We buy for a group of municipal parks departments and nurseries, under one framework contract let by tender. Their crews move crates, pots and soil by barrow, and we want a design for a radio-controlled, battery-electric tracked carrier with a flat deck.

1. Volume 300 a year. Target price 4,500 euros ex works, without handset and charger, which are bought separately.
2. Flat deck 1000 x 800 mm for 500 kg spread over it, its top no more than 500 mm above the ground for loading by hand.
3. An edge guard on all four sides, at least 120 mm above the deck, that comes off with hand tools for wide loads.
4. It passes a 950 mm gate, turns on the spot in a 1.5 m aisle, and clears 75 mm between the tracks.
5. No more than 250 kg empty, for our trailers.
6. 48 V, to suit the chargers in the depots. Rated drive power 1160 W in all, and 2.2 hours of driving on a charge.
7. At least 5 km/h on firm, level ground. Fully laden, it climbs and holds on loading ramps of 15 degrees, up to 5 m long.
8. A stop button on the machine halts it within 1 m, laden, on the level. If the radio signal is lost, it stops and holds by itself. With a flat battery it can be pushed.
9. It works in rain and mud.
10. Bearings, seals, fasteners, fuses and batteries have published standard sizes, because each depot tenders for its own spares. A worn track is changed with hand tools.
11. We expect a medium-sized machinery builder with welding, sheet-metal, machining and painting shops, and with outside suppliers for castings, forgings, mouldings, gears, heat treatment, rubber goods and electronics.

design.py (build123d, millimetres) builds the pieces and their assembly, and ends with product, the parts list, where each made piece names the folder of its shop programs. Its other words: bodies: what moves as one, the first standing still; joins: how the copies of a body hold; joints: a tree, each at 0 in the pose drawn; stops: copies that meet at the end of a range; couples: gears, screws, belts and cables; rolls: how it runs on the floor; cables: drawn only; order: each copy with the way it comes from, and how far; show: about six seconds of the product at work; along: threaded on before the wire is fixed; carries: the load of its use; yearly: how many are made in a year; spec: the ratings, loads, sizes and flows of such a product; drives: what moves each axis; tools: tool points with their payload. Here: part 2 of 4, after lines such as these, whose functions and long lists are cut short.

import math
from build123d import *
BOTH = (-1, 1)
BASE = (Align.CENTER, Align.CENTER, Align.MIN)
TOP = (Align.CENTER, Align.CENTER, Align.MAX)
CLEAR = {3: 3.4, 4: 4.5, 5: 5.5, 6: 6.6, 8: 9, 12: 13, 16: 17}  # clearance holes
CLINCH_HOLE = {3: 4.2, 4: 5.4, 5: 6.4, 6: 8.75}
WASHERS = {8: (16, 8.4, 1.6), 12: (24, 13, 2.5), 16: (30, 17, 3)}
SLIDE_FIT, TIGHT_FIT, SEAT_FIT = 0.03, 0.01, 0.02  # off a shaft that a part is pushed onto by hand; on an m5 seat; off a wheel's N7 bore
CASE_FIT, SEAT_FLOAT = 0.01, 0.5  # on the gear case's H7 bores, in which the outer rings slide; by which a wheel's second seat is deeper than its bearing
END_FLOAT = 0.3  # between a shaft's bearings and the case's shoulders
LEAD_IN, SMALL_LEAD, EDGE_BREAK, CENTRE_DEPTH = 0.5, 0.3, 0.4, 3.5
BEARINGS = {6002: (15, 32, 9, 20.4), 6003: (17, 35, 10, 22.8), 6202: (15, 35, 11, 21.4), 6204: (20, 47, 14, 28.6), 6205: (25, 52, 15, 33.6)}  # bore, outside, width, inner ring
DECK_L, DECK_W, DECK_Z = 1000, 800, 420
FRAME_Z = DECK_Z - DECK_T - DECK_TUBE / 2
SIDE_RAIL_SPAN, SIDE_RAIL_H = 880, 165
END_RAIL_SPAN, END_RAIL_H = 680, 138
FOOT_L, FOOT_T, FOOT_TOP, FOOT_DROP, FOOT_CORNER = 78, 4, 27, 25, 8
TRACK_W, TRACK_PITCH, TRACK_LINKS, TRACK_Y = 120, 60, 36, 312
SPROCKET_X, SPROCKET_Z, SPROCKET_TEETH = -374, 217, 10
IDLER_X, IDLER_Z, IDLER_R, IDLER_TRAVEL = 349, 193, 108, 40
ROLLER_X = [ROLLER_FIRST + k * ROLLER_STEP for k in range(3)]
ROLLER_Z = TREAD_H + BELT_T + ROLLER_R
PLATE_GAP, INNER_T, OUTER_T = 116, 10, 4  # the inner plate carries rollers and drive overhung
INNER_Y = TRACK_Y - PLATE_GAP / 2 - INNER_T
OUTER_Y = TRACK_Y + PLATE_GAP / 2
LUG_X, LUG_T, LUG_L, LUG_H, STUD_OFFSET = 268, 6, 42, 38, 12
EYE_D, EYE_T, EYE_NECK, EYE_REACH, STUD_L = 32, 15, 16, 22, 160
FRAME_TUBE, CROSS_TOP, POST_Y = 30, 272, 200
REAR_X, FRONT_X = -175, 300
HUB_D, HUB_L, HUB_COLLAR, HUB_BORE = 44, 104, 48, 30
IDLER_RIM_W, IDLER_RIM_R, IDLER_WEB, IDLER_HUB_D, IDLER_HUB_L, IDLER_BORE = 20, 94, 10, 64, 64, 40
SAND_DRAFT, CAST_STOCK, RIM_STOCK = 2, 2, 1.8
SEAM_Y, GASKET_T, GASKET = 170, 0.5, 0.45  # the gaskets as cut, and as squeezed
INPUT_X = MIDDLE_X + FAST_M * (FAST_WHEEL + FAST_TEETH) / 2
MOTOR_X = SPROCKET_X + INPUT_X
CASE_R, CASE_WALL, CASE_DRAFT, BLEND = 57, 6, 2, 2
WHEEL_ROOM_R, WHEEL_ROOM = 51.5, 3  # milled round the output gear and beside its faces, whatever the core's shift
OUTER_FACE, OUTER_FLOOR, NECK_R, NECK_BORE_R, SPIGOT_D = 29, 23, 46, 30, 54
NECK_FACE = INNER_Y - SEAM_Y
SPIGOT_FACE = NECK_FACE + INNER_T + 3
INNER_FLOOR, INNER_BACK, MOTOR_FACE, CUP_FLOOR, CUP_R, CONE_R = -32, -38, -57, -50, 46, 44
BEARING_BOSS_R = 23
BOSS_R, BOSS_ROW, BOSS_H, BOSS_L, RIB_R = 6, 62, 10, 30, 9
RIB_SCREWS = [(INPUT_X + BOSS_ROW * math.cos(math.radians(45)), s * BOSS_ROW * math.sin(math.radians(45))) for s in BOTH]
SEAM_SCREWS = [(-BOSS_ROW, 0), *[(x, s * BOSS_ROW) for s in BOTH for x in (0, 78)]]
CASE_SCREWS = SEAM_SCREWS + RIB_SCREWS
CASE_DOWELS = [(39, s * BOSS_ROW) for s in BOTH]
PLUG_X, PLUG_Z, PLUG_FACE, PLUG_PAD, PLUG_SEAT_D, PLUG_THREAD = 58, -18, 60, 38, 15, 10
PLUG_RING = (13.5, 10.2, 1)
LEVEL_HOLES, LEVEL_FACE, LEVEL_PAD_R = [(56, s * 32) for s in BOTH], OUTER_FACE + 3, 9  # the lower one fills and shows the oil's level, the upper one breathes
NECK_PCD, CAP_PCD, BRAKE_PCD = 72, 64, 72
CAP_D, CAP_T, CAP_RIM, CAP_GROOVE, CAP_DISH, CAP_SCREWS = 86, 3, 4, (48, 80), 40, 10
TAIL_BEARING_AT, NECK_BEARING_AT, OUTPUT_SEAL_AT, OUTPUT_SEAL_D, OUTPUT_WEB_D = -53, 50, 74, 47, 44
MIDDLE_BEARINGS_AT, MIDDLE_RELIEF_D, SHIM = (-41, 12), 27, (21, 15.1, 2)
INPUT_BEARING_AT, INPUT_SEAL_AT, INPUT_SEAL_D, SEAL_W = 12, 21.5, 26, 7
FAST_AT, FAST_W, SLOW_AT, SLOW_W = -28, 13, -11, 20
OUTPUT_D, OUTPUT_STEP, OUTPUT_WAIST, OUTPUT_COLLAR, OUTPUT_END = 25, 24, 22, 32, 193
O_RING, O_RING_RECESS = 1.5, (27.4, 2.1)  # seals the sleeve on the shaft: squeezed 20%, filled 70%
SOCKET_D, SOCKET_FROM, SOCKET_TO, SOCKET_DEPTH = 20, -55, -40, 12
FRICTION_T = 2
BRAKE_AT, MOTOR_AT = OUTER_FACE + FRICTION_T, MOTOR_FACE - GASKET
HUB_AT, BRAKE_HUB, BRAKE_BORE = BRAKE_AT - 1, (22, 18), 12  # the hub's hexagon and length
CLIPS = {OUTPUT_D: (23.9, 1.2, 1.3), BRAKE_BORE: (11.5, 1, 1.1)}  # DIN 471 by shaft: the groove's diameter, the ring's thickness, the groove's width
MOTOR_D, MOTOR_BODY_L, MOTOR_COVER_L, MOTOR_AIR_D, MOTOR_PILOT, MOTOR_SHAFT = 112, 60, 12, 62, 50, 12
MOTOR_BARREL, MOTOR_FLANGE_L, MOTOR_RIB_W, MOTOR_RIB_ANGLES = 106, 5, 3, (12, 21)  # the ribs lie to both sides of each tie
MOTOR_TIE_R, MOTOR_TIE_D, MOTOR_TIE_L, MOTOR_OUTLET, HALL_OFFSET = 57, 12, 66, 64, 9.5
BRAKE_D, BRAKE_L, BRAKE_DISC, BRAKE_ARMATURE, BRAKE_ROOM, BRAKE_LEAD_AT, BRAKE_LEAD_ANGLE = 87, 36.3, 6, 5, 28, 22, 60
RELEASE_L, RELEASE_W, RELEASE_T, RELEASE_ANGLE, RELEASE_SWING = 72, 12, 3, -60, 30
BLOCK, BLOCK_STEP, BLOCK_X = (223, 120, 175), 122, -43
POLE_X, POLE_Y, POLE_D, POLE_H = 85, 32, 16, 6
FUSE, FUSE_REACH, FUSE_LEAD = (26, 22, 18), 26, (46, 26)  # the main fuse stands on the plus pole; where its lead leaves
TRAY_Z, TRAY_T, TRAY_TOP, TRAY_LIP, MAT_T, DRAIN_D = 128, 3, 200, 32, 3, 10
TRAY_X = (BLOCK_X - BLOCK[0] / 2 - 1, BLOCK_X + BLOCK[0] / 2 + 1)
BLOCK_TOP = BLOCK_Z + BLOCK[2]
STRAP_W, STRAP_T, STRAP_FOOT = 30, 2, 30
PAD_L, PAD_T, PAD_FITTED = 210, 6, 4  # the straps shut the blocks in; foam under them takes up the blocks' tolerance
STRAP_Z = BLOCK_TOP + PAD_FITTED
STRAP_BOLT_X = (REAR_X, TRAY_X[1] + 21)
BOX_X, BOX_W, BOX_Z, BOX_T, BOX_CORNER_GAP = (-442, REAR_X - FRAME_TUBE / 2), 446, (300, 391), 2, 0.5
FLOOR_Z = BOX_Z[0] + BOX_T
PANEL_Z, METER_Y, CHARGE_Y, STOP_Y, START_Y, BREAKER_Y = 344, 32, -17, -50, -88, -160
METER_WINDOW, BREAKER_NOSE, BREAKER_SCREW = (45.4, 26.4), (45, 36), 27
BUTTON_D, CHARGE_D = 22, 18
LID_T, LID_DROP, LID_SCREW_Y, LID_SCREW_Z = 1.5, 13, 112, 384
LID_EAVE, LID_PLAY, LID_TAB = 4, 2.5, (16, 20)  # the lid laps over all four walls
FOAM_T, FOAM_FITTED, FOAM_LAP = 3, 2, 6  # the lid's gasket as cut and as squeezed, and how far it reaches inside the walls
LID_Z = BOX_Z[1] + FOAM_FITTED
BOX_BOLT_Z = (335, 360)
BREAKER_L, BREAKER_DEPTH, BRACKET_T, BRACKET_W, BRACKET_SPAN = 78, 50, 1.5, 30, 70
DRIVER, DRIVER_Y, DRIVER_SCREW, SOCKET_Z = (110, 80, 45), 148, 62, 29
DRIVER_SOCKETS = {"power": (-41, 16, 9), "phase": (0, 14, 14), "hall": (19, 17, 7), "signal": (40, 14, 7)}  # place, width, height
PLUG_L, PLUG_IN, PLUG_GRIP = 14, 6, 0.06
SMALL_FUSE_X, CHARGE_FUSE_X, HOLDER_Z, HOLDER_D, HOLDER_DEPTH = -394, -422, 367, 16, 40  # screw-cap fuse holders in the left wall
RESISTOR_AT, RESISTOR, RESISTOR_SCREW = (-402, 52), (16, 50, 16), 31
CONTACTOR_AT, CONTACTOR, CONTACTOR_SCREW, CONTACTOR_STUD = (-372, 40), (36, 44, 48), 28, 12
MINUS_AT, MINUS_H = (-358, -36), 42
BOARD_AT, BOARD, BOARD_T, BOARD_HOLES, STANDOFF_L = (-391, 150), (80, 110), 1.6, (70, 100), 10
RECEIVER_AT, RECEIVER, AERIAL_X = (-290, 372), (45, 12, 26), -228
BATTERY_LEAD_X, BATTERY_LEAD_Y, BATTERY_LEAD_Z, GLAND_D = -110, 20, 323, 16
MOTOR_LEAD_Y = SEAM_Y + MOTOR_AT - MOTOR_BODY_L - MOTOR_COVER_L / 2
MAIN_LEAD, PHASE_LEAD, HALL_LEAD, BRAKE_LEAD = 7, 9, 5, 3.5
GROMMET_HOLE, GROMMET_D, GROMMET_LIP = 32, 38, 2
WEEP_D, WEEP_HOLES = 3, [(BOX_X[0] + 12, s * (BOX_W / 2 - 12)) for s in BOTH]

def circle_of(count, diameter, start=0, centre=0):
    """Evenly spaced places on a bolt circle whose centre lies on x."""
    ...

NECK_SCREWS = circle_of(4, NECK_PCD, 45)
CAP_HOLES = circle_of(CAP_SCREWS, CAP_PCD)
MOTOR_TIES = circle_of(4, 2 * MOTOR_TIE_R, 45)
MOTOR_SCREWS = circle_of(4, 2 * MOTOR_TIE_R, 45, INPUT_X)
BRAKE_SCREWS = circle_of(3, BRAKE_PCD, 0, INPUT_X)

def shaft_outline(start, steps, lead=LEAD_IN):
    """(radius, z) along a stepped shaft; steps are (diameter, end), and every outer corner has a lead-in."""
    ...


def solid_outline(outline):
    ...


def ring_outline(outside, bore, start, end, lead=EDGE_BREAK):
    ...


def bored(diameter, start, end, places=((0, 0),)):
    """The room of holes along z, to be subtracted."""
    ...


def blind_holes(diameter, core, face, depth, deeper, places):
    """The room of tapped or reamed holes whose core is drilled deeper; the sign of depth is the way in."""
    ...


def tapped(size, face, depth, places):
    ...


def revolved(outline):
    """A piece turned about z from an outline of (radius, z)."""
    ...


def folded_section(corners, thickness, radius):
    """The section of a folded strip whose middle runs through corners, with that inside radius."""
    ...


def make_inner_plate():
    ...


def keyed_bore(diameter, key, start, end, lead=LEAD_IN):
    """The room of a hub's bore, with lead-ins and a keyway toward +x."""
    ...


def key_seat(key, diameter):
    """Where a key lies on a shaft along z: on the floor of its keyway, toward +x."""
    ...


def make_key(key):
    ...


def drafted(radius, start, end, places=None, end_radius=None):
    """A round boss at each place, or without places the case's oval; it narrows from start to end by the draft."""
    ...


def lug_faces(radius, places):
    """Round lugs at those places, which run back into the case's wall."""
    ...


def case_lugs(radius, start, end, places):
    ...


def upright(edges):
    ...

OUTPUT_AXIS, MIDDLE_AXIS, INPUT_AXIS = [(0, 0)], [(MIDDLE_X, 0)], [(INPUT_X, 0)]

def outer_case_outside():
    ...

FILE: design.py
def outer_case_inside():
    with BuildPart(mode=Mode.PRIVATE) as room:
        add(drafted(CASE_R - CASE_WALL, 0, OUTER_FLOOR))
        add(drafted(BEARING_BOSS_R, OUTER_FLOOR, MIDDLE_BEARINGS_AT[1], MIDDLE_AXIS), mode=Mode.SUBTRACT)
        add(drafted(BEARING_BOSS_R, OUTER_FLOOR, INPUT_BEARING_AT, INPUT_AXIS), mode=Mode.SUBTRACT)
        add(drafted(BOSS_R + 1, OUTER_FLOOR, INPUT_BEARING_AT, BRAKE_SCREWS), mode=Mode.SUBTRACT)
        fillet(room.edges().group_by(Axis.Z)[-1], BLEND)
        add(drafted(NECK_BORE_R, OUTER_FLOOR, NECK_BEARING_AT - 1, OUTPUT_AXIS))
        fillet(room.edges().group_by(Axis.Z)[-1], BLEND)
    return room.part


NECK_SHOULDER, INPUT_SHOULDER = NECK_BEARING_AT + BEARINGS[6205][2], INPUT_BEARING_AT + BEARINGS[6002][2] + END_FLOAT
MIDDLE_SHOULDERS = (MIDDLE_BEARINGS_AT[0], MIDDLE_BEARINGS_AT[1] + BEARINGS[6202][2] + END_FLOAT)
OUTER_BORES = {  # axis, diameter, mouth, floor, lead-in
    "neck bearing": (OUTPUT_AXIS, BEARINGS[6205][1] + CASE_FIT, NECK_BEARING_AT - 1, NECK_SHOULDER, LEAD_IN),
    "neck web": (OUTPUT_AXIS, OUTPUT_WEB_D, NECK_SHOULDER, OUTPUT_SEAL_AT, 0),
    "output seal": (OUTPUT_AXIS, OUTPUT_SEAL_D, SPIGOT_FACE, OUTPUT_SEAL_AT, LEAD_IN),
    "middle bearing": (MIDDLE_AXIS, BEARINGS[6202][1] + CASE_FIT, MIDDLE_BEARINGS_AT[1], MIDDLE_SHOULDERS[1], LEAD_IN),
    "middle relief": (MIDDLE_AXIS, MIDDLE_RELIEF_D, MIDDLE_SHOULDERS[1], MIDDLE_SHOULDERS[1] + 1, 0),
    "input bearing": (INPUT_AXIS, BEARINGS[6002][1] + CASE_FIT, INPUT_BEARING_AT, INPUT_SHOULDER, LEAD_IN),
    "input seal": (INPUT_AXIS, INPUT_SEAL_D, OUTER_FACE, INPUT_SHOULDER, LEAD_IN),
}
INNER_BORES = {
    "tail bearing": (OUTPUT_AXIS, BEARINGS[6204][1] + CASE_FIT, MOTOR_FACE, TAIL_BEARING_AT + BEARINGS[6204][2] + 1, LEAD_IN),
    "middle bearing": (MIDDLE_AXIS, BEARINGS[6202][1] + CASE_FIT, INNER_FLOOR, MIDDLE_SHOULDERS[0], LEAD_IN),
    "middle relief": (MIDDLE_AXIS, MIDDLE_RELIEF_D, MIDDLE_SHOULDERS[0], MIDDLE_SHOULDERS[0] - 1, 0),
    "motor pilot": (INPUT_AXIS, MOTOR_PILOT, MOTOR_FACE, CUP_FLOOR, LEAD_IN),
}
DOWEL_D, DOWEL_L, DOWEL_DEPTH = 5, 14, 8
DOWEL_TIGHT, DOWEL_FREE = DOWEL_D - SEAT_FIT, DOWEL_D + SLIDE_FIT
THREAD_DEPTH = {"neck": 17, "case": 12, "cap": 11, "brake": 10, "motor": 16}
WHEEL_ROOM_AT = (SLOW_AT - WHEEL_ROOM, SLOW_AT + SLOW_W + WHEEL_ROOM)


def seat(axis, diameter, mouth, floor, lead):
    """The room of a bore with a lead-in at its mouth."""
    r = diameter / 2
    outline = dict.fromkeys([(r + lead, mouth), (r, mouth + math.copysign(lead, floor - mouth)), (r, floor)])
    return Pos(*axis[0]) * revolved(solid_outline(list(outline)))


def make_outer_case():
    with BuildPart() as case:
        add(outer_case_outside())
        add(revolved(solid_outline([(SPIGOT_D / 2, NECK_FACE), (SPIGOT_D / 2, SPIGOT_FACE - LEAD_IN), (SPIGOT_D / 2 - LEAD_IN, SPIGOT_FACE)])))
        add(outer_case_inside(), mode=Mode.SUBTRACT)
        add(bored(2 * WHEEL_ROOM_R, *WHEEL_ROOM_AT), mode=Mode.SUBTRACT)
        for bore in OUTER_BORES.values():
            add(seat(*bore), mode=Mode.SUBTRACT)
        add(bored(CLEAR[5], 0, BOSS_H, CASE_SCREWS), mode=Mode.SUBTRACT)
        add(bored(DOWEL_FREE, 0, BOSS_H, CASE_DOWELS), mode=Mode.SUBTRACT)
        add(tapped(8, NECK_FACE, -THREAD_DEPTH["neck"], NECK_SCREWS), mode=Mode.SUBTRACT)
        add(tapped(4, OUTER_FACE, -THREAD_DEPTH["brake"], BRAKE_SCREWS), mode=Mode.SUBTRACT)
        add(bored(PLUG_THREAD, OUTER_FLOOR, LEVEL_FACE, LEVEL_HOLES), mode=Mode.SUBTRACT)  # M10 x 1, for a plug DIN 908
    return case.part


def inner_case_outside():
    lean = math.tan(math.radians(CASE_DRAFT))
    shoulder = CASE_R - (-GASKET - INNER_BACK) * lean - BLEND - 0.5
    with BuildPart(mode=Mode.PRIVATE) as lugs:
        for z in (-GASKET, -BOSS_L):  # the pads for the filler and the drain plug
            with BuildSketch(Plane.XY.offset(z)):
                with Locations((PLUG_X, 0)):
                    Rectangle(PLUG_PAD, 2 * (PLUG_FACE + CAST_STOCK + z * lean))
        loft(ruled=True)
        add(case_lugs(BOSS_R + 1.5, -GASKET, -BOSS_L, SEAM_SCREWS + CASE_DOWELS))
        fillet(upright(lugs.edges(Select.NEW)).filter_by(lambda e: abs(e.center().Y) > PLUG_FACE), BLEND)
    with BuildPart(mode=Mode.PRIVATE) as motor_boss:  # with two lugs for the motor's bolts; the other two go into ribs
        add([drafted(shoulder, INNER_BACK, MOTOR_FACE, INPUT_AXIS), drafted(RIB_R - 1, INNER_BACK, MOTOR_FACE, [place for place in MOTOR_SCREWS if place[0] < INPUT_X])])
        fillet(upright(motor_boss.edges(Select.NEW)), BLEND + 1)
    with BuildPart(mode=Mode.PRIVATE) as body:
        add(drafted(CASE_R, -GASKET, INNER_BACK))
        add([drafted(shoulder, INNER_BACK, MOTOR_FACE, OUTPUT_AXIS, CONE_R), motor_boss.part, drafted(BEARING_BOSS_R + 1, INNER_BACK, MIDDLE_BEARINGS_AT[0] - 7, MIDDLE_AXIS)])
        back = body.faces().filter_by(Plane.XY).sort_by(Axis.Z)[-2]
        fillet({*body.edges(Select.NEW), *back.inner_wires()[0].edges()}, BLEND)
        add(lugs.part)
        fillet(body.edges(Select.NEW), BLEND)
        add(case_lugs(RIB_R, -GASKET, MOTOR_FACE, RIB_SCREWS))
        fillet(body.edges(Select.NEW).filter_by(GeomType.PARABOLA), BLEND)
    return body.part


def inner_case_inside():
    with BuildPart(mode=Mode.PRIVATE) as cup:
        add(drafted(CUP_R, INNER_FLOOR, CUP_FLOOR, INPUT_AXIS))
        add(drafted(BEARING_BOSS_R, CUP_FLOOR, INNER_FLOOR, MIDDLE_AXIS), mode=Mode.SUBTRACT)
        fillet(cup.edges().filter_by(GeomType.ELLIPSE), BLEND + 1)
        fillet(cup.edges().group_by(Axis.Z)[0], BLEND)
    with BuildPart(mode=Mode.PRIVATE) as room:
        add(drafted(CASE_R - CASE_WALL, -GASKET, INNER_FLOOR))
        add(drafted(NECK_BORE_R, INNER_FLOOR, INNER_BORES["tail bearing"][3], OUTPUT_AXIS))
        fillet(room.edges().filter_by(Plane.XY).filter_by_position(Axis.Z, MOTOR_FACE, INNER_FLOOR), BLEND)
        add(cup.part)
    return room.part


def plug_seat(side):
    return Plane((PLUG_X, side * PLUG_FACE, PLUG_Z), x_dir=(1, 0, 0), z_dir=(0, side, 0))


def make_inner_case():
    with BuildPart() as case:
        add(inner_case_outside())
        add(inner_case_inside(), mode=Mode.SUBTRACT)
        add(bored(2 * WHEEL_ROOM_R, *WHEEL_ROOM_AT), mode=Mode.SUBTRACT)
        for bore in INNER_BORES.values():
            add(seat(*bore), mode=Mode.SUBTRACT)
        add(tapped(5, -GASKET, -THREAD_DEPTH["case"], CASE_SCREWS), mode=Mode.SUBTRACT)
        add(blind_holes(DOWEL_TIGHT, DOWEL_D - 0.2, -GASKET, -DOWEL_DEPTH, 1, CASE_DOWELS), mode=Mode.SUBTRACT)
        add(tapped(5, MOTOR_FACE, THREAD_DEPTH["cap"], CAP_HOLES), mode=Mode.SUBTRACT)
        add(tapped(6, MOTOR_FACE, THREAD_DEPTH["motor"], MOTOR_SCREWS), mode=Mode.SUBTRACT)
        with Locations(*[plug_seat(s) for s in BOTH]):
            Cylinder(PLUG_SEAT_D / 2, 3, align=BASE, mode=Mode.SUBTRACT)
            Cylinder(PLUG_THREAD / 2, 12, align=TOP, mode=Mode.SUBTRACT)  # M10 x 1, for a plug DIN 908
    return case.part


def make_case_gasket():
    with BuildPart() as gasket:
        with BuildSketch():
            with Locations((INPUT_X / 2, 0)):
                SlotCenterToCenter(INPUT_X, 2 * CASE_R)
            add(lug_faces(BOSS_R + 0.5, CASE_SCREWS + CASE_DOWELS))
            with Locations(*CASE_SCREWS, *CASE_DOWELS):
                Circle(CLEAR[5] / 2, mode=Mode.SUBTRACT)
            with Locations((INPUT_X / 2, 0)):
                SlotCenterToCenter(INPUT_X, 2 * WHEEL_ROOM_R, mode=Mode.SUBTRACT)
        extrude(amount=GASKET_T)
    return gasket.part


CAP_SPIGOT = TAIL_BEARING_AT - MOTOR_AT - END_FLOAT
CAP_PILOT_R = (BEARINGS[6204][1] - 0.15) / 2
CAP_FLOORS = (2, -CAP_T - 1)
CAP_OUTLINE = [  # z = 0 lies on the gasket, and the spigot holds the tail bearing's outer ring
    (0, CAP_FLOORS[0]), (CAP_DISH / 2, CAP_FLOORS[0]), (CAP_DISH / 2, CAP_SPIGOT), (CAP_PILOT_R - LEAD_IN, CAP_SPIGOT), (CAP_PILOT_R, CAP_SPIGOT - LEAD_IN), (CAP_PILOT_R, 0), (CAP_D / 2, 0),
    (CAP_D / 2, LEAD_IN - CAP_T - CAP_RIM), (CAP_D / 2 - LEAD_IN, -CAP_T - CAP_RIM), (CAP_GROOVE[1] / 2, -CAP_T - CAP_RIM), (CAP_GROOVE[1] / 2, -CAP_T), (CAP_GROOVE[0] / 2, -CAP_T),
    (CAP_GROOVE[0] / 2, -CAP_T - CAP_RIM), (CAP_DISH / 2, -CAP_T - CAP_RIM), (CAP_DISH / 2, CAP_FLOORS[1]), (0, CAP_FLOORS[1])]


def make_bearing_cap():
    with BuildPart() as cap:
        add(revolved(CAP_OUTLINE))
        add(bored(CLEAR[5], -CAP_T, 0, CAP_HOLES), mode=Mode.SUBTRACT)
    return cap.part


def flat_ring(outside, bore, thickness, holes, hole):
    with BuildPart() as ring:
        with BuildSketch():
            Circle(outside / 2)
            Circle(bore / 2, mode=Mode.SUBTRACT)
            with Locations(*holes):
                Circle(hole / 2, mode=Mode.SUBTRACT)
        extrude(amount=thickness)
    return ring.part


def make_cap_gasket():
    return flat_ring(CAP_D, BEARINGS[6204][1] + 0.5, GASKET_T, CAP_HOLES, CLEAR[5])


MOTOR_SEAT_R = 52


def make_motor_gasket():
    with BuildPart() as gasket:
        with BuildSketch() as face:
            Circle(MOTOR_SEAT_R)
            with Locations(*MOTOR_TIES):
                Circle(MOTOR_TIE_D / 2 + 1)
            fillet(face.vertices(), 3)
            Circle(MOTOR_PILOT / 2 + 0.25, mode=Mode.SUBTRACT)
            with Locations(*MOTOR_TIES):
                Circle(CLEAR[6] / 2, mode=Mode.SUBTRACT)
        extrude(amount=GASKET_T)
    return gasket.part


BRAKE_HOLES = circle_of(3, BRAKE_PCD)


def make_friction_plate():
    """The steel face that the brake's disc rubs on."""
    return flat_ring(BRAKE_D, BRAKE_ROOM, FRICTION_T, BRAKE_HOLES, CLEAR[4])


# ---------------------------------------------------------------- battery tray and panel box

TRAY_SECTION = [(TRAY_X[0] - TRAY_T / 2, TRAY_TOP), (TRAY_X[0] - TRAY_T / 2, TRAY_Z + TRAY_T / 2), (TRAY_X[1] + TRAY_T / 2, TRAY_Z + TRAY_T / 2),
                (TRAY_X[1] + TRAY_T / 2, TRAY_TOP - TRAY_T / 2), (TRAY_X[1] + TRAY_T + TRAY_LIP, TRAY_TOP - TRAY_T / 2)]
TRAY_DRAINS = [(BLOCK_X, s * BLOCK_STEP) for s in BOTH]
STRAP_LEGS = (TRAY_X[0] - 1 - STRAP_T / 2, TRAY_X[1] + 1 + STRAP_T / 2)
STRAP_SECTION = [(STRAP_LEGS[0] - STRAP_FOOT, CROSS_TOP + STRAP_T / 2), (STRAP_LEGS[0], CROSS_TOP + STRAP_T / 2), (STRAP_LEGS[0], STRAP_Z + STRAP_T / 2),
                 (STRAP_LEGS[1], STRAP_Z + STRAP_T / 2), (STRAP_LEGS[1], TRAY_TOP + STRAP_T / 2), (STRAP_LEGS[1] + STRAP_FOOT, TRAY_TOP + STRAP_T / 2)]


def folded(corners, thickness, width):
    """A strip folded to a section of (x, z), with an inside radius of one thickness."""
    with BuildPart(mode=Mode.PRIVATE) as strip:
        with BuildSketch(Plane.XZ):
            add(folded_section(corners, thickness, thickness))
        extrude(amount=width / 2, both=True)
    return strip.part


def make_battery_tray():
    with BuildPart() as tray:
        add(folded(TRAY_SECTION, TRAY_T, 2 * INNER_Y))
        add(bored(CLEAR[8], TRAY_TOP - TRAY_T, TRAY_TOP, [(STRAP_BOLT_X[1], s * BLOCK_STEP) for s in BOTH]), mode=Mode.SUBTRACT)
        add(bored(DRAIN_D, TRAY_Z, TRAY_Z + TRAY_T, TRAY_DRAINS), mode=Mode.SUBTRACT)
    return tray.part


def make_battery_mat():
    with BuildPart() as mat:
        with BuildSketch():
            RectangleRounded(BLOCK[0] - 6, 4 * BLOCK_STEP - 6, 5)
            with Locations(*[(0, y) for _, y in TRAY_DRAINS]):
                Circle(DRAIN_D / 2 + 1, mode=Mode.SUBTRACT)
        extrude(amount=MAT_T)
    return mat.part


def make_battery_strap():
    with BuildPart() as strap:
        add(folded(STRAP_SECTION, STRAP_T, STRAP_W))
        add(bored(CLEAR[8], TRAY_TOP, BLOCK_TOP, [(x, 0) for x in STRAP_BOLT_X]), mode=Mode.SUBTRACT)
    return strap.part


def about_motors(side, x, y):
    """The two drivers and their leads repeat by a half turn about the upright between the motors."""
    return (MOTOR_X - side * x, side * y)


DRIVER_SCREWS = [about_motors(s, e * DRIVER_SCREW, DRIVER_Y) for s in BOTH for e in BOTH]
SMALL_SCREWS = [(x, y + e * reach) for (x, y), reach in ((CONTACTOR_AT, CONTACTOR_SCREW), (RESISTOR_AT, RESISTOR_SCREW)) for e in BOTH]
BOARD_SCREWS = [(BOARD_AT[0] + a * BOARD_HOLES[0] / 2, BOARD_AT[1] + b * BOARD_HOLES[1] / 2) for a in BOTH for b in BOTH]
MOTOR_GROMMETS = [about_motors(s, 0, MOTOR_LEAD_Y) for s in BOTH]
LID_SCREWS = [(s * LID_SCREW_Y, LID_SCREW_Z) for s in BOTH]
BOX_BOLTS = [(s * POST_Y, z) for s in BOTH for z in BOX_BOLT_Z]
BREAKER_SCREWS = [(BREAKER_Y, PANEL_Z + e * BREAKER_SCREW) for e in BOTH]
BATTERY_GLANDS = [(s * BATTERY_LEAD_Y, BATTERY_LEAD_Z) for s in BOTH]
# Openings of the box as (size, places): the floor's at (x, y), the panel's and back wall's at (y, z), the left wall's at (x, z)
FLOOR_HOLES = [(CLINCH_HOLE[5], DRIVER_SCREWS), (CLINCH_HOLE[4], SMALL_SCREWS), (CLINCH_HOLE[3], BOARD_SCREWS), (CLEAR[6], [MINUS_AT]), (GROMMET_HOLE, MOTOR_GROMMETS), (WEEP_D, WEEP_HOLES)]
PANEL_HOLES = [(METER_WINDOW, [(METER_Y, PANEL_Z)]), (CHARGE_D + 0.2, [(CHARGE_Y, PANEL_Z)]), (BUTTON_D + 0.2, [(STOP_Y, PANEL_Z), (START_Y, PANEL_Z)]),
               (tuple(size + 0.6 for size in BREAKER_NOSE), [(BREAKER_Y, PANEL_Z)]), (CLEAR[4], BREAKER_SCREWS + LID_SCREWS)]
BACK_HOLES = [(CLINCH_HOLE[6], BOX_BOLTS), (CLEAR[4], LID_SCREWS), (GLAND_D + 0.2, BATTERY_GLANDS)]
LEFT_HOLES = [(6.5, [(AERIAL_X, RECEIVER_AT[1])]), (HOLDER_D + 0.2, [(SMALL_FUSE_X, HOLDER_Z), (CHARGE_FUSE_X, HOLDER_Z)])]


def openings(holes):
    with BuildSketch(mode=Mode.PRIVATE) as cut:
        for size, places in holes:
            with Locations(*places):
                Rectangle(*size) if isinstance(size, tuple) else Circle(size / 2)
    return cut.sketch


def make_panel_box():
    """Four walls folded up from the floor; the panel and the back wall cover the ends of the side walls."""
    # The four corners are welded shut, and drawn without their beads
    (front, back), (low, top), half, bend = BOX_X, BOX_Z, BOX_T / 2, 2 * BOX_T
    y = BOX_W / 2 - half
    with BuildPart() as box:
        add(folded([(front + half, top), (front + half, low + half), (back - half, low + half), (back - half, top)], BOX_T, BOX_W - 2 * bend - 2 * BOX_CORNER_GAP))
        with BuildSketch(Plane.YZ.offset(front + bend + BOX_CORNER_GAP)):
            add(folded_section([(-y, top), (-y, low + half), (y, low + half), (y, top)], BOX_T, BOX_T))
        extrude(amount=back - front - 2 * bend - 2 * BOX_CORNER_GAP)
        with Locations(*[(x, 0, low + bend + BOX_CORNER_GAP) for x in (front + half, back - half)]):
            Box(BOX_T, BOX_W, top - low - bend - BOX_CORNER_GAP, align=BASE)
        with Locations(*[((front + back) / 2, s * y, low + bend + BOX_CORNER_GAP) for s in BOTH]):
            Box(back - front - 2 * BOX_T - 2 * BOX_CORNER_GAP, BOX_T, top - low - bend - BOX_CORNER_GAP, align=BASE)
        for plane, holes in ((Plane.XY.offset(low), FLOOR_HOLES), (Plane.YZ.offset(front), PANEL_HOLES), (Plane.YZ.offset(back - BOX_T), BACK_HOLES), (Plane.XZ.offset(-BOX_W / 2), LEFT_HOLES)):
            with BuildSketch(plane):
                add(openings(holes))
            extrude(amount=BOX_T, mode=Mode.SUBTRACT)
    return box.part

# The tabs hang from z = 0, and the lid and its gasket lie on it, with x across the carrier and y toward the panel
BOX_L, LID_HALF = BOX_X[1] - BOX_X[0], BOX_W / 2 + LID_PLAY + LID_T / 2
LID_L = BOX_L + 2 * LID_EAVE
LID_SECTION = [(-LID_HALF, LID_T - LID_DROP), (-LID_HALF, LID_T / 2), (LID_HALF, LID_T / 2), (LID_HALF, LID_T - LID_DROP)]
TAB_SECTION = [(LID_T / 2, -LID_TAB[0]), (LID_T / 2, -LID_T / 2), (LID_TAB[0], -LID_T / 2)]


def post_notches():
    """Where the lid and its gasket stop short of the rear posts."""
    with BuildSketch(mode=Mode.PRIVATE) as notches:
        with Locations(*[(s * (POST_Y - FRAME_TUBE / 2 - 2 + FRAME_TUBE), 0.5 - BOX_L / 2) for s in BOTH]):
            Rectangle(2 * FRAME_TUBE, FRAME_TUBE, align=(Align.CENTER, Align.MAX))
    return notches.sketch


def make_box_lid():
    with BuildPart() as lid:
        add(folded(LID_SECTION, LID_T, LID_L))
        extrude(post_notches(), amount=LID_DROP, both=True, mode=Mode.SUBTRACT)
    return lid.part


def make_lid_gasket():
    with BuildPart() as gasket:
        with BuildSketch():
            RectangleRounded(BOX_W + 2 * (LID_PLAY - LID_T), LID_L, 2)
            add(post_notches(), mode=Mode.SUBTRACT)
            RectangleRounded(BOX_W - 2 * (BOX_T + FOAM_LAP), BOX_L - 2 * (BOX_T + FOAM_LAP), 5, mode=Mode.SUBTRACT)
            with Locations(*[(x, 0) for x, _ in LID_SCREWS]):
                RectangleRounded(LID_TAB[1] + 4, BOX_L - 2 * BOX_T, 1, mode=Mode.SUBTRACT)
        extrude(amount=FOAM_T)
    return gasket.part


def make_lid_tab():
    """An angle under the lid, against a wall at x = 0."""
    with BuildPart() as tab:
        add(folded(TAB_SECTION, LID_T, LID_TAB[1]))
        with BuildSketch(Plane.YZ):
            add(openings([(CLINCH_HOLE[4], [(0, LID_SCREW_Z - LID_Z)])]))
        extrude(amount=LID_T, mode=Mode.SUBTRACT)
    return tab.part


BRACKET_LEG = BREAKER_NOSE[1] / 2 + BRACKET_T + BRACKET_T / 2
BRACKET_HALF = [(BRACKET_SPAN / 2, BRACKET_T / 2), (BRACKET_LEG - 1, BRACKET_T / 2), (BRACKET_LEG - 1, BREAKER_DEPTH + BRACKET_T / 2)]
BRACKET_SECTION = [(-x, z) for x, z in BRACKET_HALF] + BRACKET_HALF[::-1]


def make_breaker_bracket():
    """A hat that draws the breaker against the back of the panel, which is z = 0."""
    with BuildPart() as bracket:
        add(folded(BRACKET_SECTION, BRACKET_T, BRACKET_W))
        add(bored(CLINCH_HOLE[4], 0, BRACKET_T, [(e * BREAKER_SCREW, 0) for e in BOTH]), mode=Mode.SUBTRACT)
    return bracket.part


def make_control_board():
    with BuildPart() as board:
        with BuildSketch():
            Rectangle(*BOARD)
            with GridLocations(*BOARD_HOLES, 2, 2):
                Circle(3.2 / 2, mode=Mode.SUBTRACT)
        extrude(amount=BOARD_T)
    return board.part


# ---------------------------------------------------------------- bought parts

HEX = {5: 8, 6: 10, 8: 13, 12: 18, 16: 24}  # across flats
NUT_H = {6: 5.2, 8: 6.8, 12: 10.8, 16: 14.8}


def hexagon(flats, start, end):
    corner = flats / 2 / math.cos(math.radians(30))
    bevel = min((corner - flats / 2) * 0.8, (end - start) / 3)
    with BuildPart(mode=Mode.PRIVATE) as prism:
        with BuildSketch(Plane.XY.offset(start)):
            RegularPolygon(corner, 6)
        extrude(amount=end - start)
        add(revolved(solid_outline([(flats / 2 - 0.05, start), (corner + 0.05, start + bevel), (corner + 0.05, end - bevel), (flats / 2 - 0.05, end)])), mode=Mode.INTERSECT)
    return prism.part


def shank(size, length):
    return [(0, -length), (0.4 * size, -length), (size / 2, 0.1 * size - length), (size / 2, 0)]


def socket_head(outline, key, depth):
    with BuildPart(mode=Mode.PRIVATE) as screw:
        add(revolved(outline))
        with BuildSketch(Plane.XY.offset(outline[-1][1])):
            RegularPolygon(key / 2, 6, major_radius=False)
        extrude(amount=-depth, mode=Mode.SUBTRACT)
    return screw.part


def make_cap_screw(size, length):
    head, key = {4: (7, 3), 5: (8.5, 4), 6: (10, 5), 8: (13, 6)}[size]
    return socket_head([*shank(size, length), (head / 2, 0), (head / 2, 0.9 * size), (0.45 * head, size), (0, size)], key, 0.55 * size)


def make_button_screw(size, length):
    r, h = 0.95 * size, 0.55 * size
    return socket_head([*shank(size, length), (r, 0), (r, 0.15 * h), (0.9 * r, 0.4 * h), (0.68 * r, 0.77 * h), (0.4 * r, h), (0, h)], 0.6 * size, 0.33 * size)


def make_pan_screw(size, length):
    head, h = {3: (5.6, 2.4), 4: (8, 3.1), 5: (9.5, 3.7)}[size]
    with BuildPart() as screw:
        add(revolved([*shank(size, length), (head / 2, 0), (head / 2, 0.45 * h), (0.3 * head, h), (0, h)]))
        with Locations(Location((0, 0, h)), Location((0, 0, h), (0, 0, 90))):
            Box(0.5 * head, 0.2 * size, h, mode=Mode.SUBTRACT)
    return screw.part


def make_hex_bolt(size, length):
    with BuildPart() as bolt:
        add(revolved([*shank(size, length), (0, 0)]))
        add(hexagon(HEX[size], 0, {6: 4, 8: 5.3}[size]))
    return bolt.part


def make_nut(size):
    with BuildPart() as nut:
        add(hexagon(HEX[size], 0, NUT_H[size]))
        Cylinder(size / 2, NUT_H[size], align=BASE, mode=Mode.SUBTRACT)
    return nut.part


def make_lock_nut(size):
    top = NUT_H[size] + 0.3 * size
    with BuildPart() as nut:
        add(make_nut(size))
        add(revolved([(size / 2, NUT_H[size]), (0.47 * HEX[size], NUT_H[size]), (0.4 * HEX[size], top), (size / 2, top)]))
    return nut.part


def make_castle_nut():
    with BuildPart() as nut:
        add(hexagon(HEX[16], 0, 13))
        Cylinder(11, 19, align=BASE)
        Cylinder(8, 19, align=BASE, mode=Mode.SUBTRACT)
        with Locations(*[Location((0, 0, 13), (0, 0, a)) for a in (0, 60, 120)]):
            Box(30, 4.5, 6, align=BASE, mode=Mode.SUBTRACT)
    return nut.part


def make_split_pin():
    """Lies along x through the castle nut, its legs bent apart."""
    with BuildPart() as pin:
        Cylinder(1.85, 26, rotation=(0, 90, 0))
        with Locations((-15.5, 0, 0)):
            Torus(2.6, 1.1)
        for s in BOTH:
            with Locations(Location((12.2, 0, 0), (0, 0, s * 55))):
                Box(13, 1.6, 3, align=(Align.MIN, Align.CENTER, Align.CENTER))
    return pin.part


def flat_washer(outside, bore, thickness):
    return revolved([(bore / 2, 0), (outside / 2, 0), (outside / 2, thickness), (bore / 2, thickness)])


def make_washer(size):
    return flat_washer(*WASHERS[size])


def make_stud():
    return revolved([*shank(12, STUD_L), (0, 0)])


def make_dowel():
    return revolved(solid_outline(shaft_outline(0, [(DOWEL_D, DOWEL_L)], 0.25)))


def make_clinch_nut(size):
    body, h = {4: (7.9, 2), 5: (8.7, 2), 6: (11, 4)}[size]
    return revolved([(size / 2, -0.9), (CLINCH_HOLE[size] / 2, -0.9), (CLINCH_HOLE[size] / 2, 0), (body / 2, 0), (body / 2, h), (size / 2, h)])


def make_inner_ring(number):
    bore, _, width, ring = BEARINGS[number]
    return revolved(ring_outline(ring, bore, 0, width, 0.3))


def make_outer_ring(number):
    _, outside, width, ring = BEARINGS[number]
    return revolved(ring_outline(outside, ring + 0.5, 0, width, 0.3))


def make_circlip(shaft):
    diameter, thickness, _ = CLIPS[shaft]
    inner, ear = diameter / 2, 2.6 + 0.06 * shaft
    with BuildPart() as ring:
        with BuildSketch():
            with Locations((0, 0.15 * ear)):
                Circle(inner + 0.55 * ear)
            with Locations((0, -inner)):
                Rectangle(0.5 * diameter + 1, 2 * ear)
            Circle(inner, mode=Mode.SUBTRACT)
            Rectangle(0.15 * diameter, 2 * inner, align=(Align.CENTER, Align.MAX), mode=Mode.SUBTRACT)
            with Locations(*[(s * (0.16 * diameter + 0.25), -inner - ear / 2) for s in BOTH]):
                Circle(0.25 * ear, mode=Mode.SUBTRACT)
        extrude(amount=thickness)
    return ring.part


def make_lip_seal(shaft, outside, dust_lip=False):
    """Its back is z = 0, and its lip faces the oil at +z."""
    r, h = shaft / 2, (outside - shaft) / 2
    case = [(0.93, 0), (1, 0.1), (1, 0.9), (0.93, 1), (0.76, 1), (0.72, 0.95), (0.72, 0.28)]
    lip = [(0.3, 0.28), (0.25, 0.42), (0.4, 0.6), (0.4, 0.88), (0.23, 0.95), (0, 0.72), (0.205, 0.28), *dust_lip * [(0, 0.1), (0, 0.04)], (0.22, 0)]
    return revolved([(r + a * h, b * SEAL_W) for a, b in case] + [(r + a * SEAL_W, b * SEAL_W) for a, b in lip])


def make_oil_plug():
    return socket_head([*shank(10, 8), (7, 0), (7, 2.5), (6.5, 3), (0, 3)], 5, 5)


def make_breather():
    with BuildPart() as breather:
        add(revolved([*shank(10, 8), (7, 0), (7, 2), (4, 2), (4, 9), (6, 9), (6, 13), (5, 14), (0, 14)]))
        add(hexagon(12, 2, 8))
    return breather.part


def make_o_ring():
    with BuildPart() as ring:
        Torus((OUTPUT_D + O_RING) / 2, O_RING / 2)
    return ring.part


def make_cable_tie():
    """Drawn tight round a motor's three leads, above their grommet."""
    span = 2 * HALL_OFFSET + HALL_LEAD
    with BuildPart() as tie:
        with BuildSketch():
            SlotOverall(span + 2.4, PHASE_LEAD + 2.4)
            with Locations((span / 2 + 3, 0)):
                Rectangle(4.6, 6.4)
            SlotOverall(span, PHASE_LEAD, mode=Mode.SUBTRACT)
        extrude(amount=3.6)
    return tie.part


def make_cable_saddle():
    """Stuck on a strap, it holds a lead that runs along y."""
    height = BATTERY_LEAD_Z - STRAP_Z - STRAP_T
    with BuildPart() as saddle:
        Box(19, 19, 3.5, align=BASE)
        with Locations((0, 0, height)):
            Cylinder(MAIN_LEAD / 2 + 1.5, 3.6, rotation=(90, 0, 0))
            Cylinder(MAIN_LEAD / 2, 3.6, rotation=(90, 0, 0), mode=Mode.SUBTRACT)
    return saddle.part


def make_grommet():
    """Its membrane seals round a motor's three leads; the panel reaches from z = 0 down."""
    with BuildPart() as grommet:
        with Locations((0, 0, GROMMET_LIP / 2), (0, 0, -BOX_T - GROMMET_LIP / 2)):
            Cylinder(GROMMET_D / 2, GROMMET_LIP)
        fillet(grommet.edges(), 0.4 * GROMMET_LIP)
        Cylinder(GROMMET_HOLE / 2, BOX_T, align=TOP)
        for x, diameter in ((-HALL_OFFSET, BRAKE_LEAD), (0, PHASE_LEAD), (HALL_OFFSET, HALL_LEAD)):
            add(bored(diameter, GROMMET_LIP, -BOX_T - GROMMET_LIP, [(x, 0)]), mode=Mode.SUBTRACT)
    return grommet.part


def make_gland():
    with BuildPart() as gland:
        add(revolved([(4, -8), (GLAND_D / 2, -8), (GLAND_D / 2, 0), (7.6, 0), (7.6, 5.5), (10.6, 5.5), (10.6, 19), (10.05, 20.1), (7.6, 25), (4, 25)]))
        with BuildSketch():
            RegularPolygon(9.5, 6, major_radius=False)
            Circle(4, mode=Mode.SUBTRACT)
        extrude(amount=3.5)
    return gland.part


def make_gland_nut():
    with BuildPart() as nut:
        add(hexagon(HEX[GLAND_D], 0, GLAND_D / 2))
        add(bored(GLAND_D, 0, GLAND_D / 2), mode=Mode.SUBTRACT)
    return nut.part


def make_motor_stator():
    """Front shield, ribbed barrel and winding; the mounting face is z = 0, and four bolts pass through its ties."""
    with BuildPart() as stator:
        with BuildSketch():
            Circle(MOTOR_BARREL / 2)
            for angle in [45 + s * off for s in BOTH for off in MOTOR_RIB_ANGLES]:
                with PolarLocations(MOTOR_BARREL / 2 - 1, 4, angle):
                    SlotOverall(MOTOR_D - MOTOR_BARREL + 1, MOTOR_RIB_W)
            with Locations(*MOTOR_TIES):
                Circle(MOTOR_TIE_D / 2)
        extrude(amount=-MOTOR_BODY_L)
        Cylinder(MOTOR_D / 2, MOTOR_FLANGE_L, align=TOP)
        Cylinder(MOTOR_PILOT / 2 - 0.02, 4, align=BASE)
        add(bored(MOTOR_AIR_D, -14, -MOTOR_BODY_L), mode=Mode.SUBTRACT)
        add(bored(MOTOR_SHAFT + 0.06, -14, 4), mode=Mode.SUBTRACT)
        add(bored(SOCKET_D + 5, 1, 4), mode=Mode.SUBTRACT)
        add(bored(CLEAR[6], 0, -MOTOR_BODY_L, MOTOR_TIES), mode=Mode.SUBTRACT)
    return stator.part


def make_motor_cover():
    """Finned rear shield with the Hall sensors; the leads leave at +y."""
    face = -MOTOR_BODY_L - MOTOR_COVER_L
    with BuildPart() as cover:
        add(revolved([(0, -MOTOR_BODY_L), (MOTOR_D / 2, -MOTOR_BODY_L), (MOTOR_D / 2, face + 5), (MOTOR_D / 2 - 7, face), (33, face), (32, face + 1), (0, face + 1)]))
        with Locations((0, 0, face)):
            with PolarLocations(MOTOR_D / 2 - 2, 36):
                Box(9, 4, 9, mode=Mode.SUBTRACT)
        add(bored(MOTOR_TIE_D, -MOTOR_BODY_L, -MOTOR_TIE_L, MOTOR_TIES))
        add(bored(MOTOR_TIE_D, -MOTOR_TIE_L, face, MOTOR_TIES), mode=Mode.SUBTRACT)
        add(bored(CLEAR[6], -MOTOR_BODY_L, face, MOTOR_TIES), mode=Mode.SUBTRACT)
        with Locations((HALL_OFFSET / 2, MOTOR_OUTLET, -MOTOR_BODY_L - MOTOR_COVER_L / 2)):
            Box(26, 16, MOTOR_COVER_L - 1, align=(Align.CENTER, Align.MAX, Align.CENTER))
        add(bored(MOTOR_SHAFT + 0.06, -MOTOR_BODY_L, face + 4), mode=Mode.SUBTRACT)
    return cover.part


def make_motor_rotor():
    tip = SOCKET_FROM + SOCKET_DEPTH - MOTOR_AT - 0.5
    with BuildPart() as rotor:
        add(revolved(solid_outline(shaft_outline(-MOTOR_BODY_L - 7.9, [(MOTOR_SHAFT, 0.1 - MOTOR_BODY_L), (MOTOR_AIR_D - 1, -14.1), (MOTOR_SHAFT, 1), (MOTOR_SHAFT - 0.02, tip)], 0.3))))
        add(Pos(0, 0, -MOTOR_AT) * key_seat("motor", MOTOR_SHAFT).location * make_key("motor"), mode=Mode.SUBTRACT)
    return rotor.part


def make_brake_body():
    """Coil body and armature on three sleeves; the release cam shuts its back, and swings between two pins."""
    r, rim, coil = BRAKE_ROOM / 2, BRAKE_D / 2, BRAKE_DISC + BRAKE_ARMATURE
    with BuildPart() as body:
        add(revolved([(r, BRAKE_DISC), (rim - 0.5, BRAKE_DISC), (rim - 0.5, coil), (rim, coil), (rim, BRAKE_L - 1), (rim - 1, BRAKE_L), (r, BRAKE_L)]))
        add(bored(8, 0, BRAKE_DISC, BRAKE_HOLES))
        add(bored(4.3, 0, BRAKE_L, BRAKE_HOLES), mode=Mode.SUBTRACT)
        for angle, side in ((RELEASE_ANGLE, -1), (RELEASE_ANGLE + RELEASE_SWING, 1)):
            with Locations(Rot(0, 0, angle) * Pos(rim - 16, side * (RELEASE_W / 2 + 2), BRAKE_L)):
                Cylinder(2, RELEASE_T, align=BASE)
    return body.part


def make_brake_lever():
    """Turned by hand, its cam lifts the armature and stays in a detent, and a switch opens the coil's circuit."""
    with BuildPart() as lever:
        with BuildSketch(Plane.XY.offset(BRAKE_L)):
            Circle(BRAKE_ROOM / 2 + 6)
            SlotCenterPoint(Vector(RELEASE_L / 2, 0).rotate(Axis.Z, RELEASE_ANGLE), (0, 0), RELEASE_W)
        extrude(amount=RELEASE_T)
        add(bored(BRAKE_ROOM - 0.1, BRAKE_L - 8, BRAKE_L))
        add(bored(RELEASE_W - 1, BRAKE_L - 22, BRAKE_L, circle_of(1, 2 * RELEASE_L, RELEASE_ANGLE)))
    return lever.part


def make_dust_ring():
    """Stretched over the friction plate's rim, the disc's gap and the armature."""
    return revolved(ring_outline(BRAKE_D + 3, BRAKE_D, 0.5 - FRICTION_T, BRAKE_DISC + BRAKE_ARMATURE + 4))


def make_brake_rotor():
    """The lined disc, which slides on the hub's hexagon."""
    with BuildPart() as rotor:
        with BuildSketch():
            Circle(BRAKE_PCD / 2 - 6)
            RegularPolygon(BRAKE_HUB[0] / 2 + 0.02, 6, major_radius=False, mode=Mode.SUBTRACT)
        extrude(amount=BRAKE_DISC)
    return rotor.part


def make_brake_hub():
    with BuildPart() as hub:
        add(hexagon(BRAKE_HUB[0], 0, BRAKE_HUB[1]))
        add(keyed_bore(BRAKE_BORE, "brake", 0, BRAKE_HUB[1], 0.2), mode=Mode.SUBTRACT)
    return hub.part


POLES = [(POLE_X, s * POLE_Y) for s in BOTH]


def make_battery():
    with BuildPart() as block:
        with BuildSketch():
            RectangleRounded(BLOCK[0] - 2, BLOCK[1] - 2, 4)
        extrude(amount=BLOCK[2] - 18)
        with BuildSketch(Plane.XY.offset(BLOCK[2])):  # the lid
            RectangleRounded(*BLOCK[:2], 5)
        extrude(amount=-18)
        with Locations((-10, 0, BLOCK[2])):  # the cover of the valves
            Box(140, 30, 2, mode=Mode.SUBTRACT)
        add(bored(POLE_D, BLOCK[2], BLOCK[2] + POLE_H, POLES))
        add(bored(6, BLOCK[2] + POLE_H, BLOCK[2] + POLE_H - 12, POLES), mode=Mode.SUBTRACT)
    return block.part


RING_LUG_L, RING_LUG_T, RING_LUG_BARREL = 24, 2, 7.5


def palm(length):
    """The flat eye on a pole, with its neck toward -x."""
    with BuildPart(mode=Mode.PRIVATE) as eye:
        with BuildSketch():
            Circle(6)
            Rectangle(length, RING_LUG_BARREL, align=(Align.MAX, Align.CENTER))
            Circle(3.2, mode=Mode.SUBTRACT)
        extrude(amount=RING_LUG_T)
    return eye.part


def make_ring_lug():
    with BuildPart() as lug:
        add(palm(12))
        with BuildSketch(Plane.YZ.offset(-RING_LUG_L)):
            with Locations((0, RING_LUG_BARREL / 2 - 0.2)):
                Circle(RING_LUG_BARREL / 2)
        extrude(amount=RING_LUG_L - 10)
    return lug.part


def make_pole_boot():
    """Grips the pole under its lug, which leaves at -x."""
    r, top = POLE_D / 2, POLE_H + RING_LUG_T + 6.5
    with BuildPart() as boot:
        add(revolved([(r - 0.2, 0), (r + 1.5, 0), (r + 1.5, top - 1), (r + 0.5, top), (0, top), (0, top - 1.5), (r - 0.2, top - 1.5)]))
        Box(POLE_D, RING_LUG_BARREL + 0.4, POLE_H + RING_LUG_T + 1, align=(Align.MAX, Align.CENTER, Align.MIN), mode=Mode.SUBTRACT)
    return boot.part


def make_strap_pad():
    """As squeezed by a third."""
    with BuildPart() as pad:
        Box(PAD_L, STRAP_W, PAD_FITTED + 0.2, align=TOP)
    return pad.part


def footed(size, screws, hole, foot):
    """A block on z = 0 with a foot 3 thick for two screws."""
    with BuildPart(mode=Mode.PRIVATE) as block:
        with BuildSketch():
            RectangleRounded(*size[:2], 3)
        extrude(amount=size[2])
        with BuildSketch():
            RectangleRounded(*foot, 3)
            with Locations(*screws):
                Circle(hole / 2, mode=Mode.SUBTRACT)
        extrude(amount=3)
    return block.part


def keyed_plug(width, height):
    with BuildSketch(mode=Mode.PRIVATE) as face:
        Rectangle(width, height)
        chamfer(face.vertices().group_by(Axis.Y)[-1], 2)
    return face.sketch


def make_motor_driver():
    """Its four sockets face +y."""
    with BuildPart() as driver:
        add(footed(DRIVER, [(e * DRIVER_SCREW, 0) for e in BOTH], CLEAR[5], (2 * DRIVER_SCREW + 12, 60)))
        with Locations((0, 0, DRIVER[2])):
            with GridLocations(1, 8, 1, 9):
                Box(DRIVER[0], 5, 10, mode=Mode.SUBTRACT)
        with BuildSketch(Plane.XZ.offset(-DRIVER[1] / 2)):
            for x, width, height in DRIVER_SOCKETS.values():
                with Locations((x, SOCKET_Z)):
                    add(keyed_plug(width, height))
        extrude(amount=PLUG_IN, mode=Mode.SUBTRACT)
    return driver.part


def make_plug(socket):
    x, width, height = DRIVER_SOCKETS[socket]
    with BuildPart() as plug:
        with BuildSketch(Plane.XZ.offset(-DRIVER[1] / 2 - PLUG_L)):
            with Locations((x, SOCKET_Z)):
                add(keyed_plug(width + PLUG_GRIP, height))
        extrude(amount=PLUG_L + PLUG_IN)
    return plug.part


def make_fuse_holder():
    """A bar on the pole with a cube fuse on its stud; a rubber cap covers the nut and the lead's lug."""
    with BuildPart() as holder:
        add(palm(FUSE_REACH))
        with Locations((-FUSE_REACH, 0, 0)):
            Box(*FUSE, align=BASE)
            Cylinder(FUSE[1] / 2 - 1, FUSE_LEAD[1] + 8, align=BASE)
        with Locations((-FUSE_REACH, 0, FUSE_LEAD[1])):
            Cylinder(MAIN_LEAD / 2 + 2, FUSE_LEAD[0] - FUSE_REACH, rotation=(0, -90, 0), align=BASE)
    return holder.part


def make_small_fuse_holder():
    """With its screw cap and sealing washer; the wall's face is z = 0."""
    r = HOLDER_D / 2
    return revolved([(0, -HOLDER_DEPTH), (r - 1.5, -HOLDER_DEPTH), (r - 1.5, -12), (r, -12), (r, 0), (r + 2, 0), (r + 2, 3), (r, 3), (r, 4), (r + 1, 4), (r + 1, 13), (r, 14), (0, 14)])


def make_resistor():
    return footed(RESISTOR, [(0, e * RESISTOR_SCREW) for e in BOTH], CLEAR[4], (RESISTOR[0] - 2, 2 * RESISTOR_SCREW + 12))


STUD_D, STUD_H = 10, 14  # a terminal stud with its lugs and nut


def make_contactor():
    with BuildPart() as contactor:
        add(footed(CONTACTOR, [(0, e * CONTACTOR_SCREW) for e in BOTH], CLEAR[4], (20, 2 * CONTACTOR_SCREW + 12)))
        add(bored(STUD_D, CONTACTOR[2], CONTACTOR[2] + STUD_H, [(0, e * CONTACTOR_STUD) for e in BOTH]))
    return contactor.part


def make_minus_post():
    return revolved([(0, 12), (3, 12), (3, 0), (12, 0), (9, MINUS_H), (STUD_D / 2, MINUS_H), (STUD_D / 2, MINUS_H + STUD_H), (0, MINUS_H + STUD_H)])


# Panel fittings: the panel's face is z = 0, and x runs toward the carrier's right side
BUTTON_DEPTH, METER_DEPTH, CHARGE_DEPTH, NOSE_L, LEVER_AT = 37, 22, 26, 14, (-9, 0, 8)
START_H, STOP_H, STOP_D, BUTTON_STROKE = 3.9, 22, 30, 3  # pressed right in, the stop's mushroom head still stands above its neighbours


def make_button_body():
    with BuildPart() as body:
        add(revolved([(0, -30), (10, -30), (10, -16), (BUTTON_D / 2, -16), (BUTTON_D / 2, 0), (12.5, 0), (12.5, 1.4), (11.7, 2.2), (8.6, 2.2), (8.6, -3.3), (0, -3.3)]))
        with Locations(*[(0, e * 2.5, -30) for e in BOTH]):
            Box(2.8, 0.8, BUTTON_DEPTH - 30, align=TOP)
    return body.part


def make_button_cap(height):
    return revolved([(0, -0.3), (8.5, -0.3), (8.5, height - 1.1), (6, height - 0.3), (0, height)])


def make_stop_head():
    """A mushroom head on its stem."""
    r, under = STOP_D / 2, STOP_H - 10
    return revolved([(0, -0.3), (8.5, -0.3), (8.5, under), (r - 1, under), (r, under + 1), (r, STOP_H - 4), (r - 4, STOP_H - 1), (0, STOP_H)])


def make_panel_nut(thread):
    with BuildPart() as nut:
        add(hexagon(thread + 3, -BOX_T - 3, -BOX_T))
        add(bored(thread, -BOX_T - 3, -BOX_T), mode=Mode.SUBTRACT)
    return nut.part


def make_charge_socket():
    """With its rubber cap on."""
    return revolved([(0, -CHARGE_DEPTH), (7, -CHARGE_DEPTH), (7, -14), (CHARGE_D / 2, -14), (CHARGE_D / 2, 0), (11, 0), (11, 2), (9.5, 3.5), (0, 3.5)])


def make_voltmeter():
    width, height = (size - 0.4 for size in METER_WINDOW)
    with BuildPart() as meter:
        Box(48, 29, 2.5, align=BASE)
        with Locations((0, 0, 2.5)):
            Box(38, 19, 1.6, mode=Mode.SUBTRACT)
        Box(width, height, METER_DEPTH, align=TOP)
        with BuildSketch(Plane.XZ):  # the barbs that catch behind the panel
            Polygon(*[(s * x, z) for s in BOTH for x, z in [(width / 2 - 0.1, -9), (width / 2 + 0.7, -BOX_T)][::s]], align=None)
        extrude(amount=4, both=True)
        with Locations(*[(s * (width / 2 - 2), 0, -1) for s in BOTH]):
            Box(1.6, height, METER_DEPTH - 4, align=TOP, mode=Mode.SUBTRACT)
    return meter.part


def make_breaker_body():
    with BuildPart() as body:
        with Locations((0, 0, -BOX_T)):
            Box(BREAKER_L, BREAKER_NOSE[1], BREAKER_DEPTH, align=TOP)
            Box(*BREAKER_NOSE, NOSE_L, align=BASE)
        with Locations(LEVER_AT):
            Cylinder(7.05, BREAKER_NOSE[1] - 5, rotation=(90, 0, 0), mode=Mode.SUBTRACT)
        with Locations((12, 0, NOSE_L - BOX_T)):
            Box(21, 0.8, 2, mode=Mode.SUBTRACT)  # the seam between the poles
    return body.part


def make_breaker_lever():
    with BuildPart() as lever:
        Cylinder(7, BREAKER_NOSE[1] - 5.1, rotation=(90, 0, 0))
        with Locations(Rot(0, -30, 0)):
            with Locations(*[(0, e * 9, 0) for e in BOTH]):
                Box(4, 10, 14, align=BASE)
            with Locations((0, 0, 11)):
                Box(4.5, BREAKER_NOSE[1] - 5.1, 4, align=BASE)
    return lever.part


def make_receiver():
    with BuildPart() as receiver:
        Box(*RECEIVER)
        fillet(receiver.edges().filter_by(Axis.Y), 2)
    return receiver.part


def make_aerial():
    return revolved([(0, -10), (3, -10), (3, 0), (5, 0), (5, 16), (3.5, 46), (2, 48), (0, 48)])


# ---------------------------------------------------------------- where the pieces go

def outward(side, x, y, z, turn=0):
    """On that side, y from the middle, with z pointing outward."""
    return Location((x, side * y, z), (-90 * side, 0, turn))


def inward(side, x, y, z, turn=0):
    return Location((x, side * y, z), (90 * side, 0, turn))


def in_drive(side, along=0, at=(0, 0), turn=0, flip=False):
    return outward(side, SPROCKET_X, SEAM_Y, SPROCKET_Z) * Location((*at, along), (180 * flip, 0, turn))


def facing(at, way, across=None):
    return Plane(at, x_dir=across, z_dir=way).location


def on_panel(y, z=PANEL_Z):
    return facing((BOX_X[0], y, z), (-1, 0, 0), (0, -1, 0))


def on_floor(side, y, up=0):
    """In the panel box, in line with that side's motor."""
    return Location((*about_motors(side, 0, y), FLOOR_Z + up), (0, 0, 90 + 90 * side))


def driver_place(side):
    return on_floor(side, DRIVER_Y)


def brake_place(side):
    """The left brake is turned by one screw, so that both levers point down."""
    return in_drive(side, BRAKE_AT, *INPUT_AXIS, turn=60 + 60 * side)


def both_faces(side, x, z, off=0, turn=0):
    """Where an axle comes out of the inner and the outer plate."""
    return [inward(side, x, INNER_Y - off, z, turn), outward(side, x, OUTER_Y + OUTER_T + off, z, turn)]


def both_ends(side, x, z, off):
    """On a wheel's axle, that far to each side of the track's middle."""
    return [inward(side, x, TRACK_Y - off, z), outward(side, x, TRACK_Y + off, z)]


def stud_lines(side):
    return [side * (INNER_Y - STUD_OFFSET), side * (OUTER_Y + OUTER_T + STUD_OFFSET)]


ROLLERS = [(s, x) for s in BOTH for x in ROLLER_X]
POSTS = [(x, s) for x in (REAR_X, FRONT_X) for s in BOTH]
FEET = [Location((e * SIDE_RAIL_SPAN / 2, s * DECK_W / 2, DECK_Z), (0, 0, 90 + 90 * s)) for s in BOTH for e in BOTH]
FEET += [Location((s * DECK_L / 2, e * END_RAIL_SPAN / 2, DECK_Z), (0, 0, 90 * s)) for s in BOTH for e in BOTH]
FOOT_BOLTS = [foot * Location((0, -FOOT_T, FRAME_Z - DECK_Z), (90, 0, 0)) for foot in FEET]
BLOCKS_Y = [(k - 1.5) * BLOCK_STEP for k in range(4)]
POLE_TOPS = [(BLOCK_X + x, y + dy, BLOCK_TOP + POLE_H) for y in BLOCKS_Y for x, dy in POLES]
STRAP_BOLTS = [(x, s * BLOCK_STEP, z + STRAP_T, grip) for x, z, grip in zip(STRAP_BOLT_X, (CROSS_TOP, TRAY_TOP), (FRAME_TUBE, TRAY_T)) for s in BOTH]
WALLS = [(BOX_X[0], -1), (BOX_X[1], 1)]
LID_PLACE = Location((sum(BOX_X) / 2, 0, LID_Z), (0, 0, 90))
UP, DOWN, AHEAD, BEHIND, LEFT, RIGHT = (0, 0, 1), (0, 0, -1), (1, 0, 0), (-1, 0, 0), (0, 1, 0), (0, -1, 0)
BEARING_PLACES = {
    "Roller": (6003, [p for s, x in ROLLERS for p in both_ends(s, x, ROLLER_Z, HUB_L / 2 - BEARINGS[6003][2])]),
    "Idler": (6204, [p for s in BOTH for p in both_ends(s, IDLER_X, IDLER_Z, IDLER_HUB_L / 2 - BEARINGS[6204][2])]),
    "Neck": (6205, [in_drive(s, NECK_BEARING_AT) for s in BOTH]),
    "Tail": (6204, [in_drive(s, TAIL_BEARING_AT) for s in BOTH]),
    "Intermediate": (6202, [in_drive(s, z, *MIDDLE_AXIS) for s in BOTH for z in MIDDLE_BEARINGS_AT]),
    "Input": (6002, [in_drive(s, INPUT_BEARING_AT, *INPUT_AXIS) for s in BOTH]),
}


def at(places, piece):
    return [place * piece for place in places]


def inner_rings(kind):
    return at(BEARING_PLACES[kind][1], make_inner_ring(BEARING_PLACES[kind][0]))


def outer_rings(kind):
    return at(BEARING_PLACES[kind][1], make_outer_ring(BEARING_PLACES[kind][0]))


def in_drives(piece, along=0, places=((0, 0),), **how):
    return [in_drive(s, along, place, **how) * piece for s in BOTH for place in places]


def oil_ports(side):
    """The seats of a drive's plugs. The two drives are alike, and each lies the other way up."""
    low, high = LEVEL_HOLES[::-side]
    return {"Drain plug": in_drive(side) * plug_seat(side).location, "Filler plug": in_drive(side) * plug_seat(-side).location,
            "Level plug": in_drive(side, LEVEL_FACE, low), "Breather": in_drive(side, LEVEL_FACE, high)}


def plugs(name, piece):
    return at([oil_ports(s)[name] * Pos(0, 0, PLUG_RING[2]) for s in BOTH], piece)


if __name__ == "__main__":
    pan_screw, clinch_nut, lock_nut = make_pan_screw(4, 8), make_clinch_nut(4), make_lock_nut(8)
    assembly = Compound(children=[
        *at([Location((0, s * (INNER_Y + INNER_T / 2) + INNER_T / 2, 0), (90, 0, 0)) for s in BOTH], make_inner_plate()),  # Inner plate
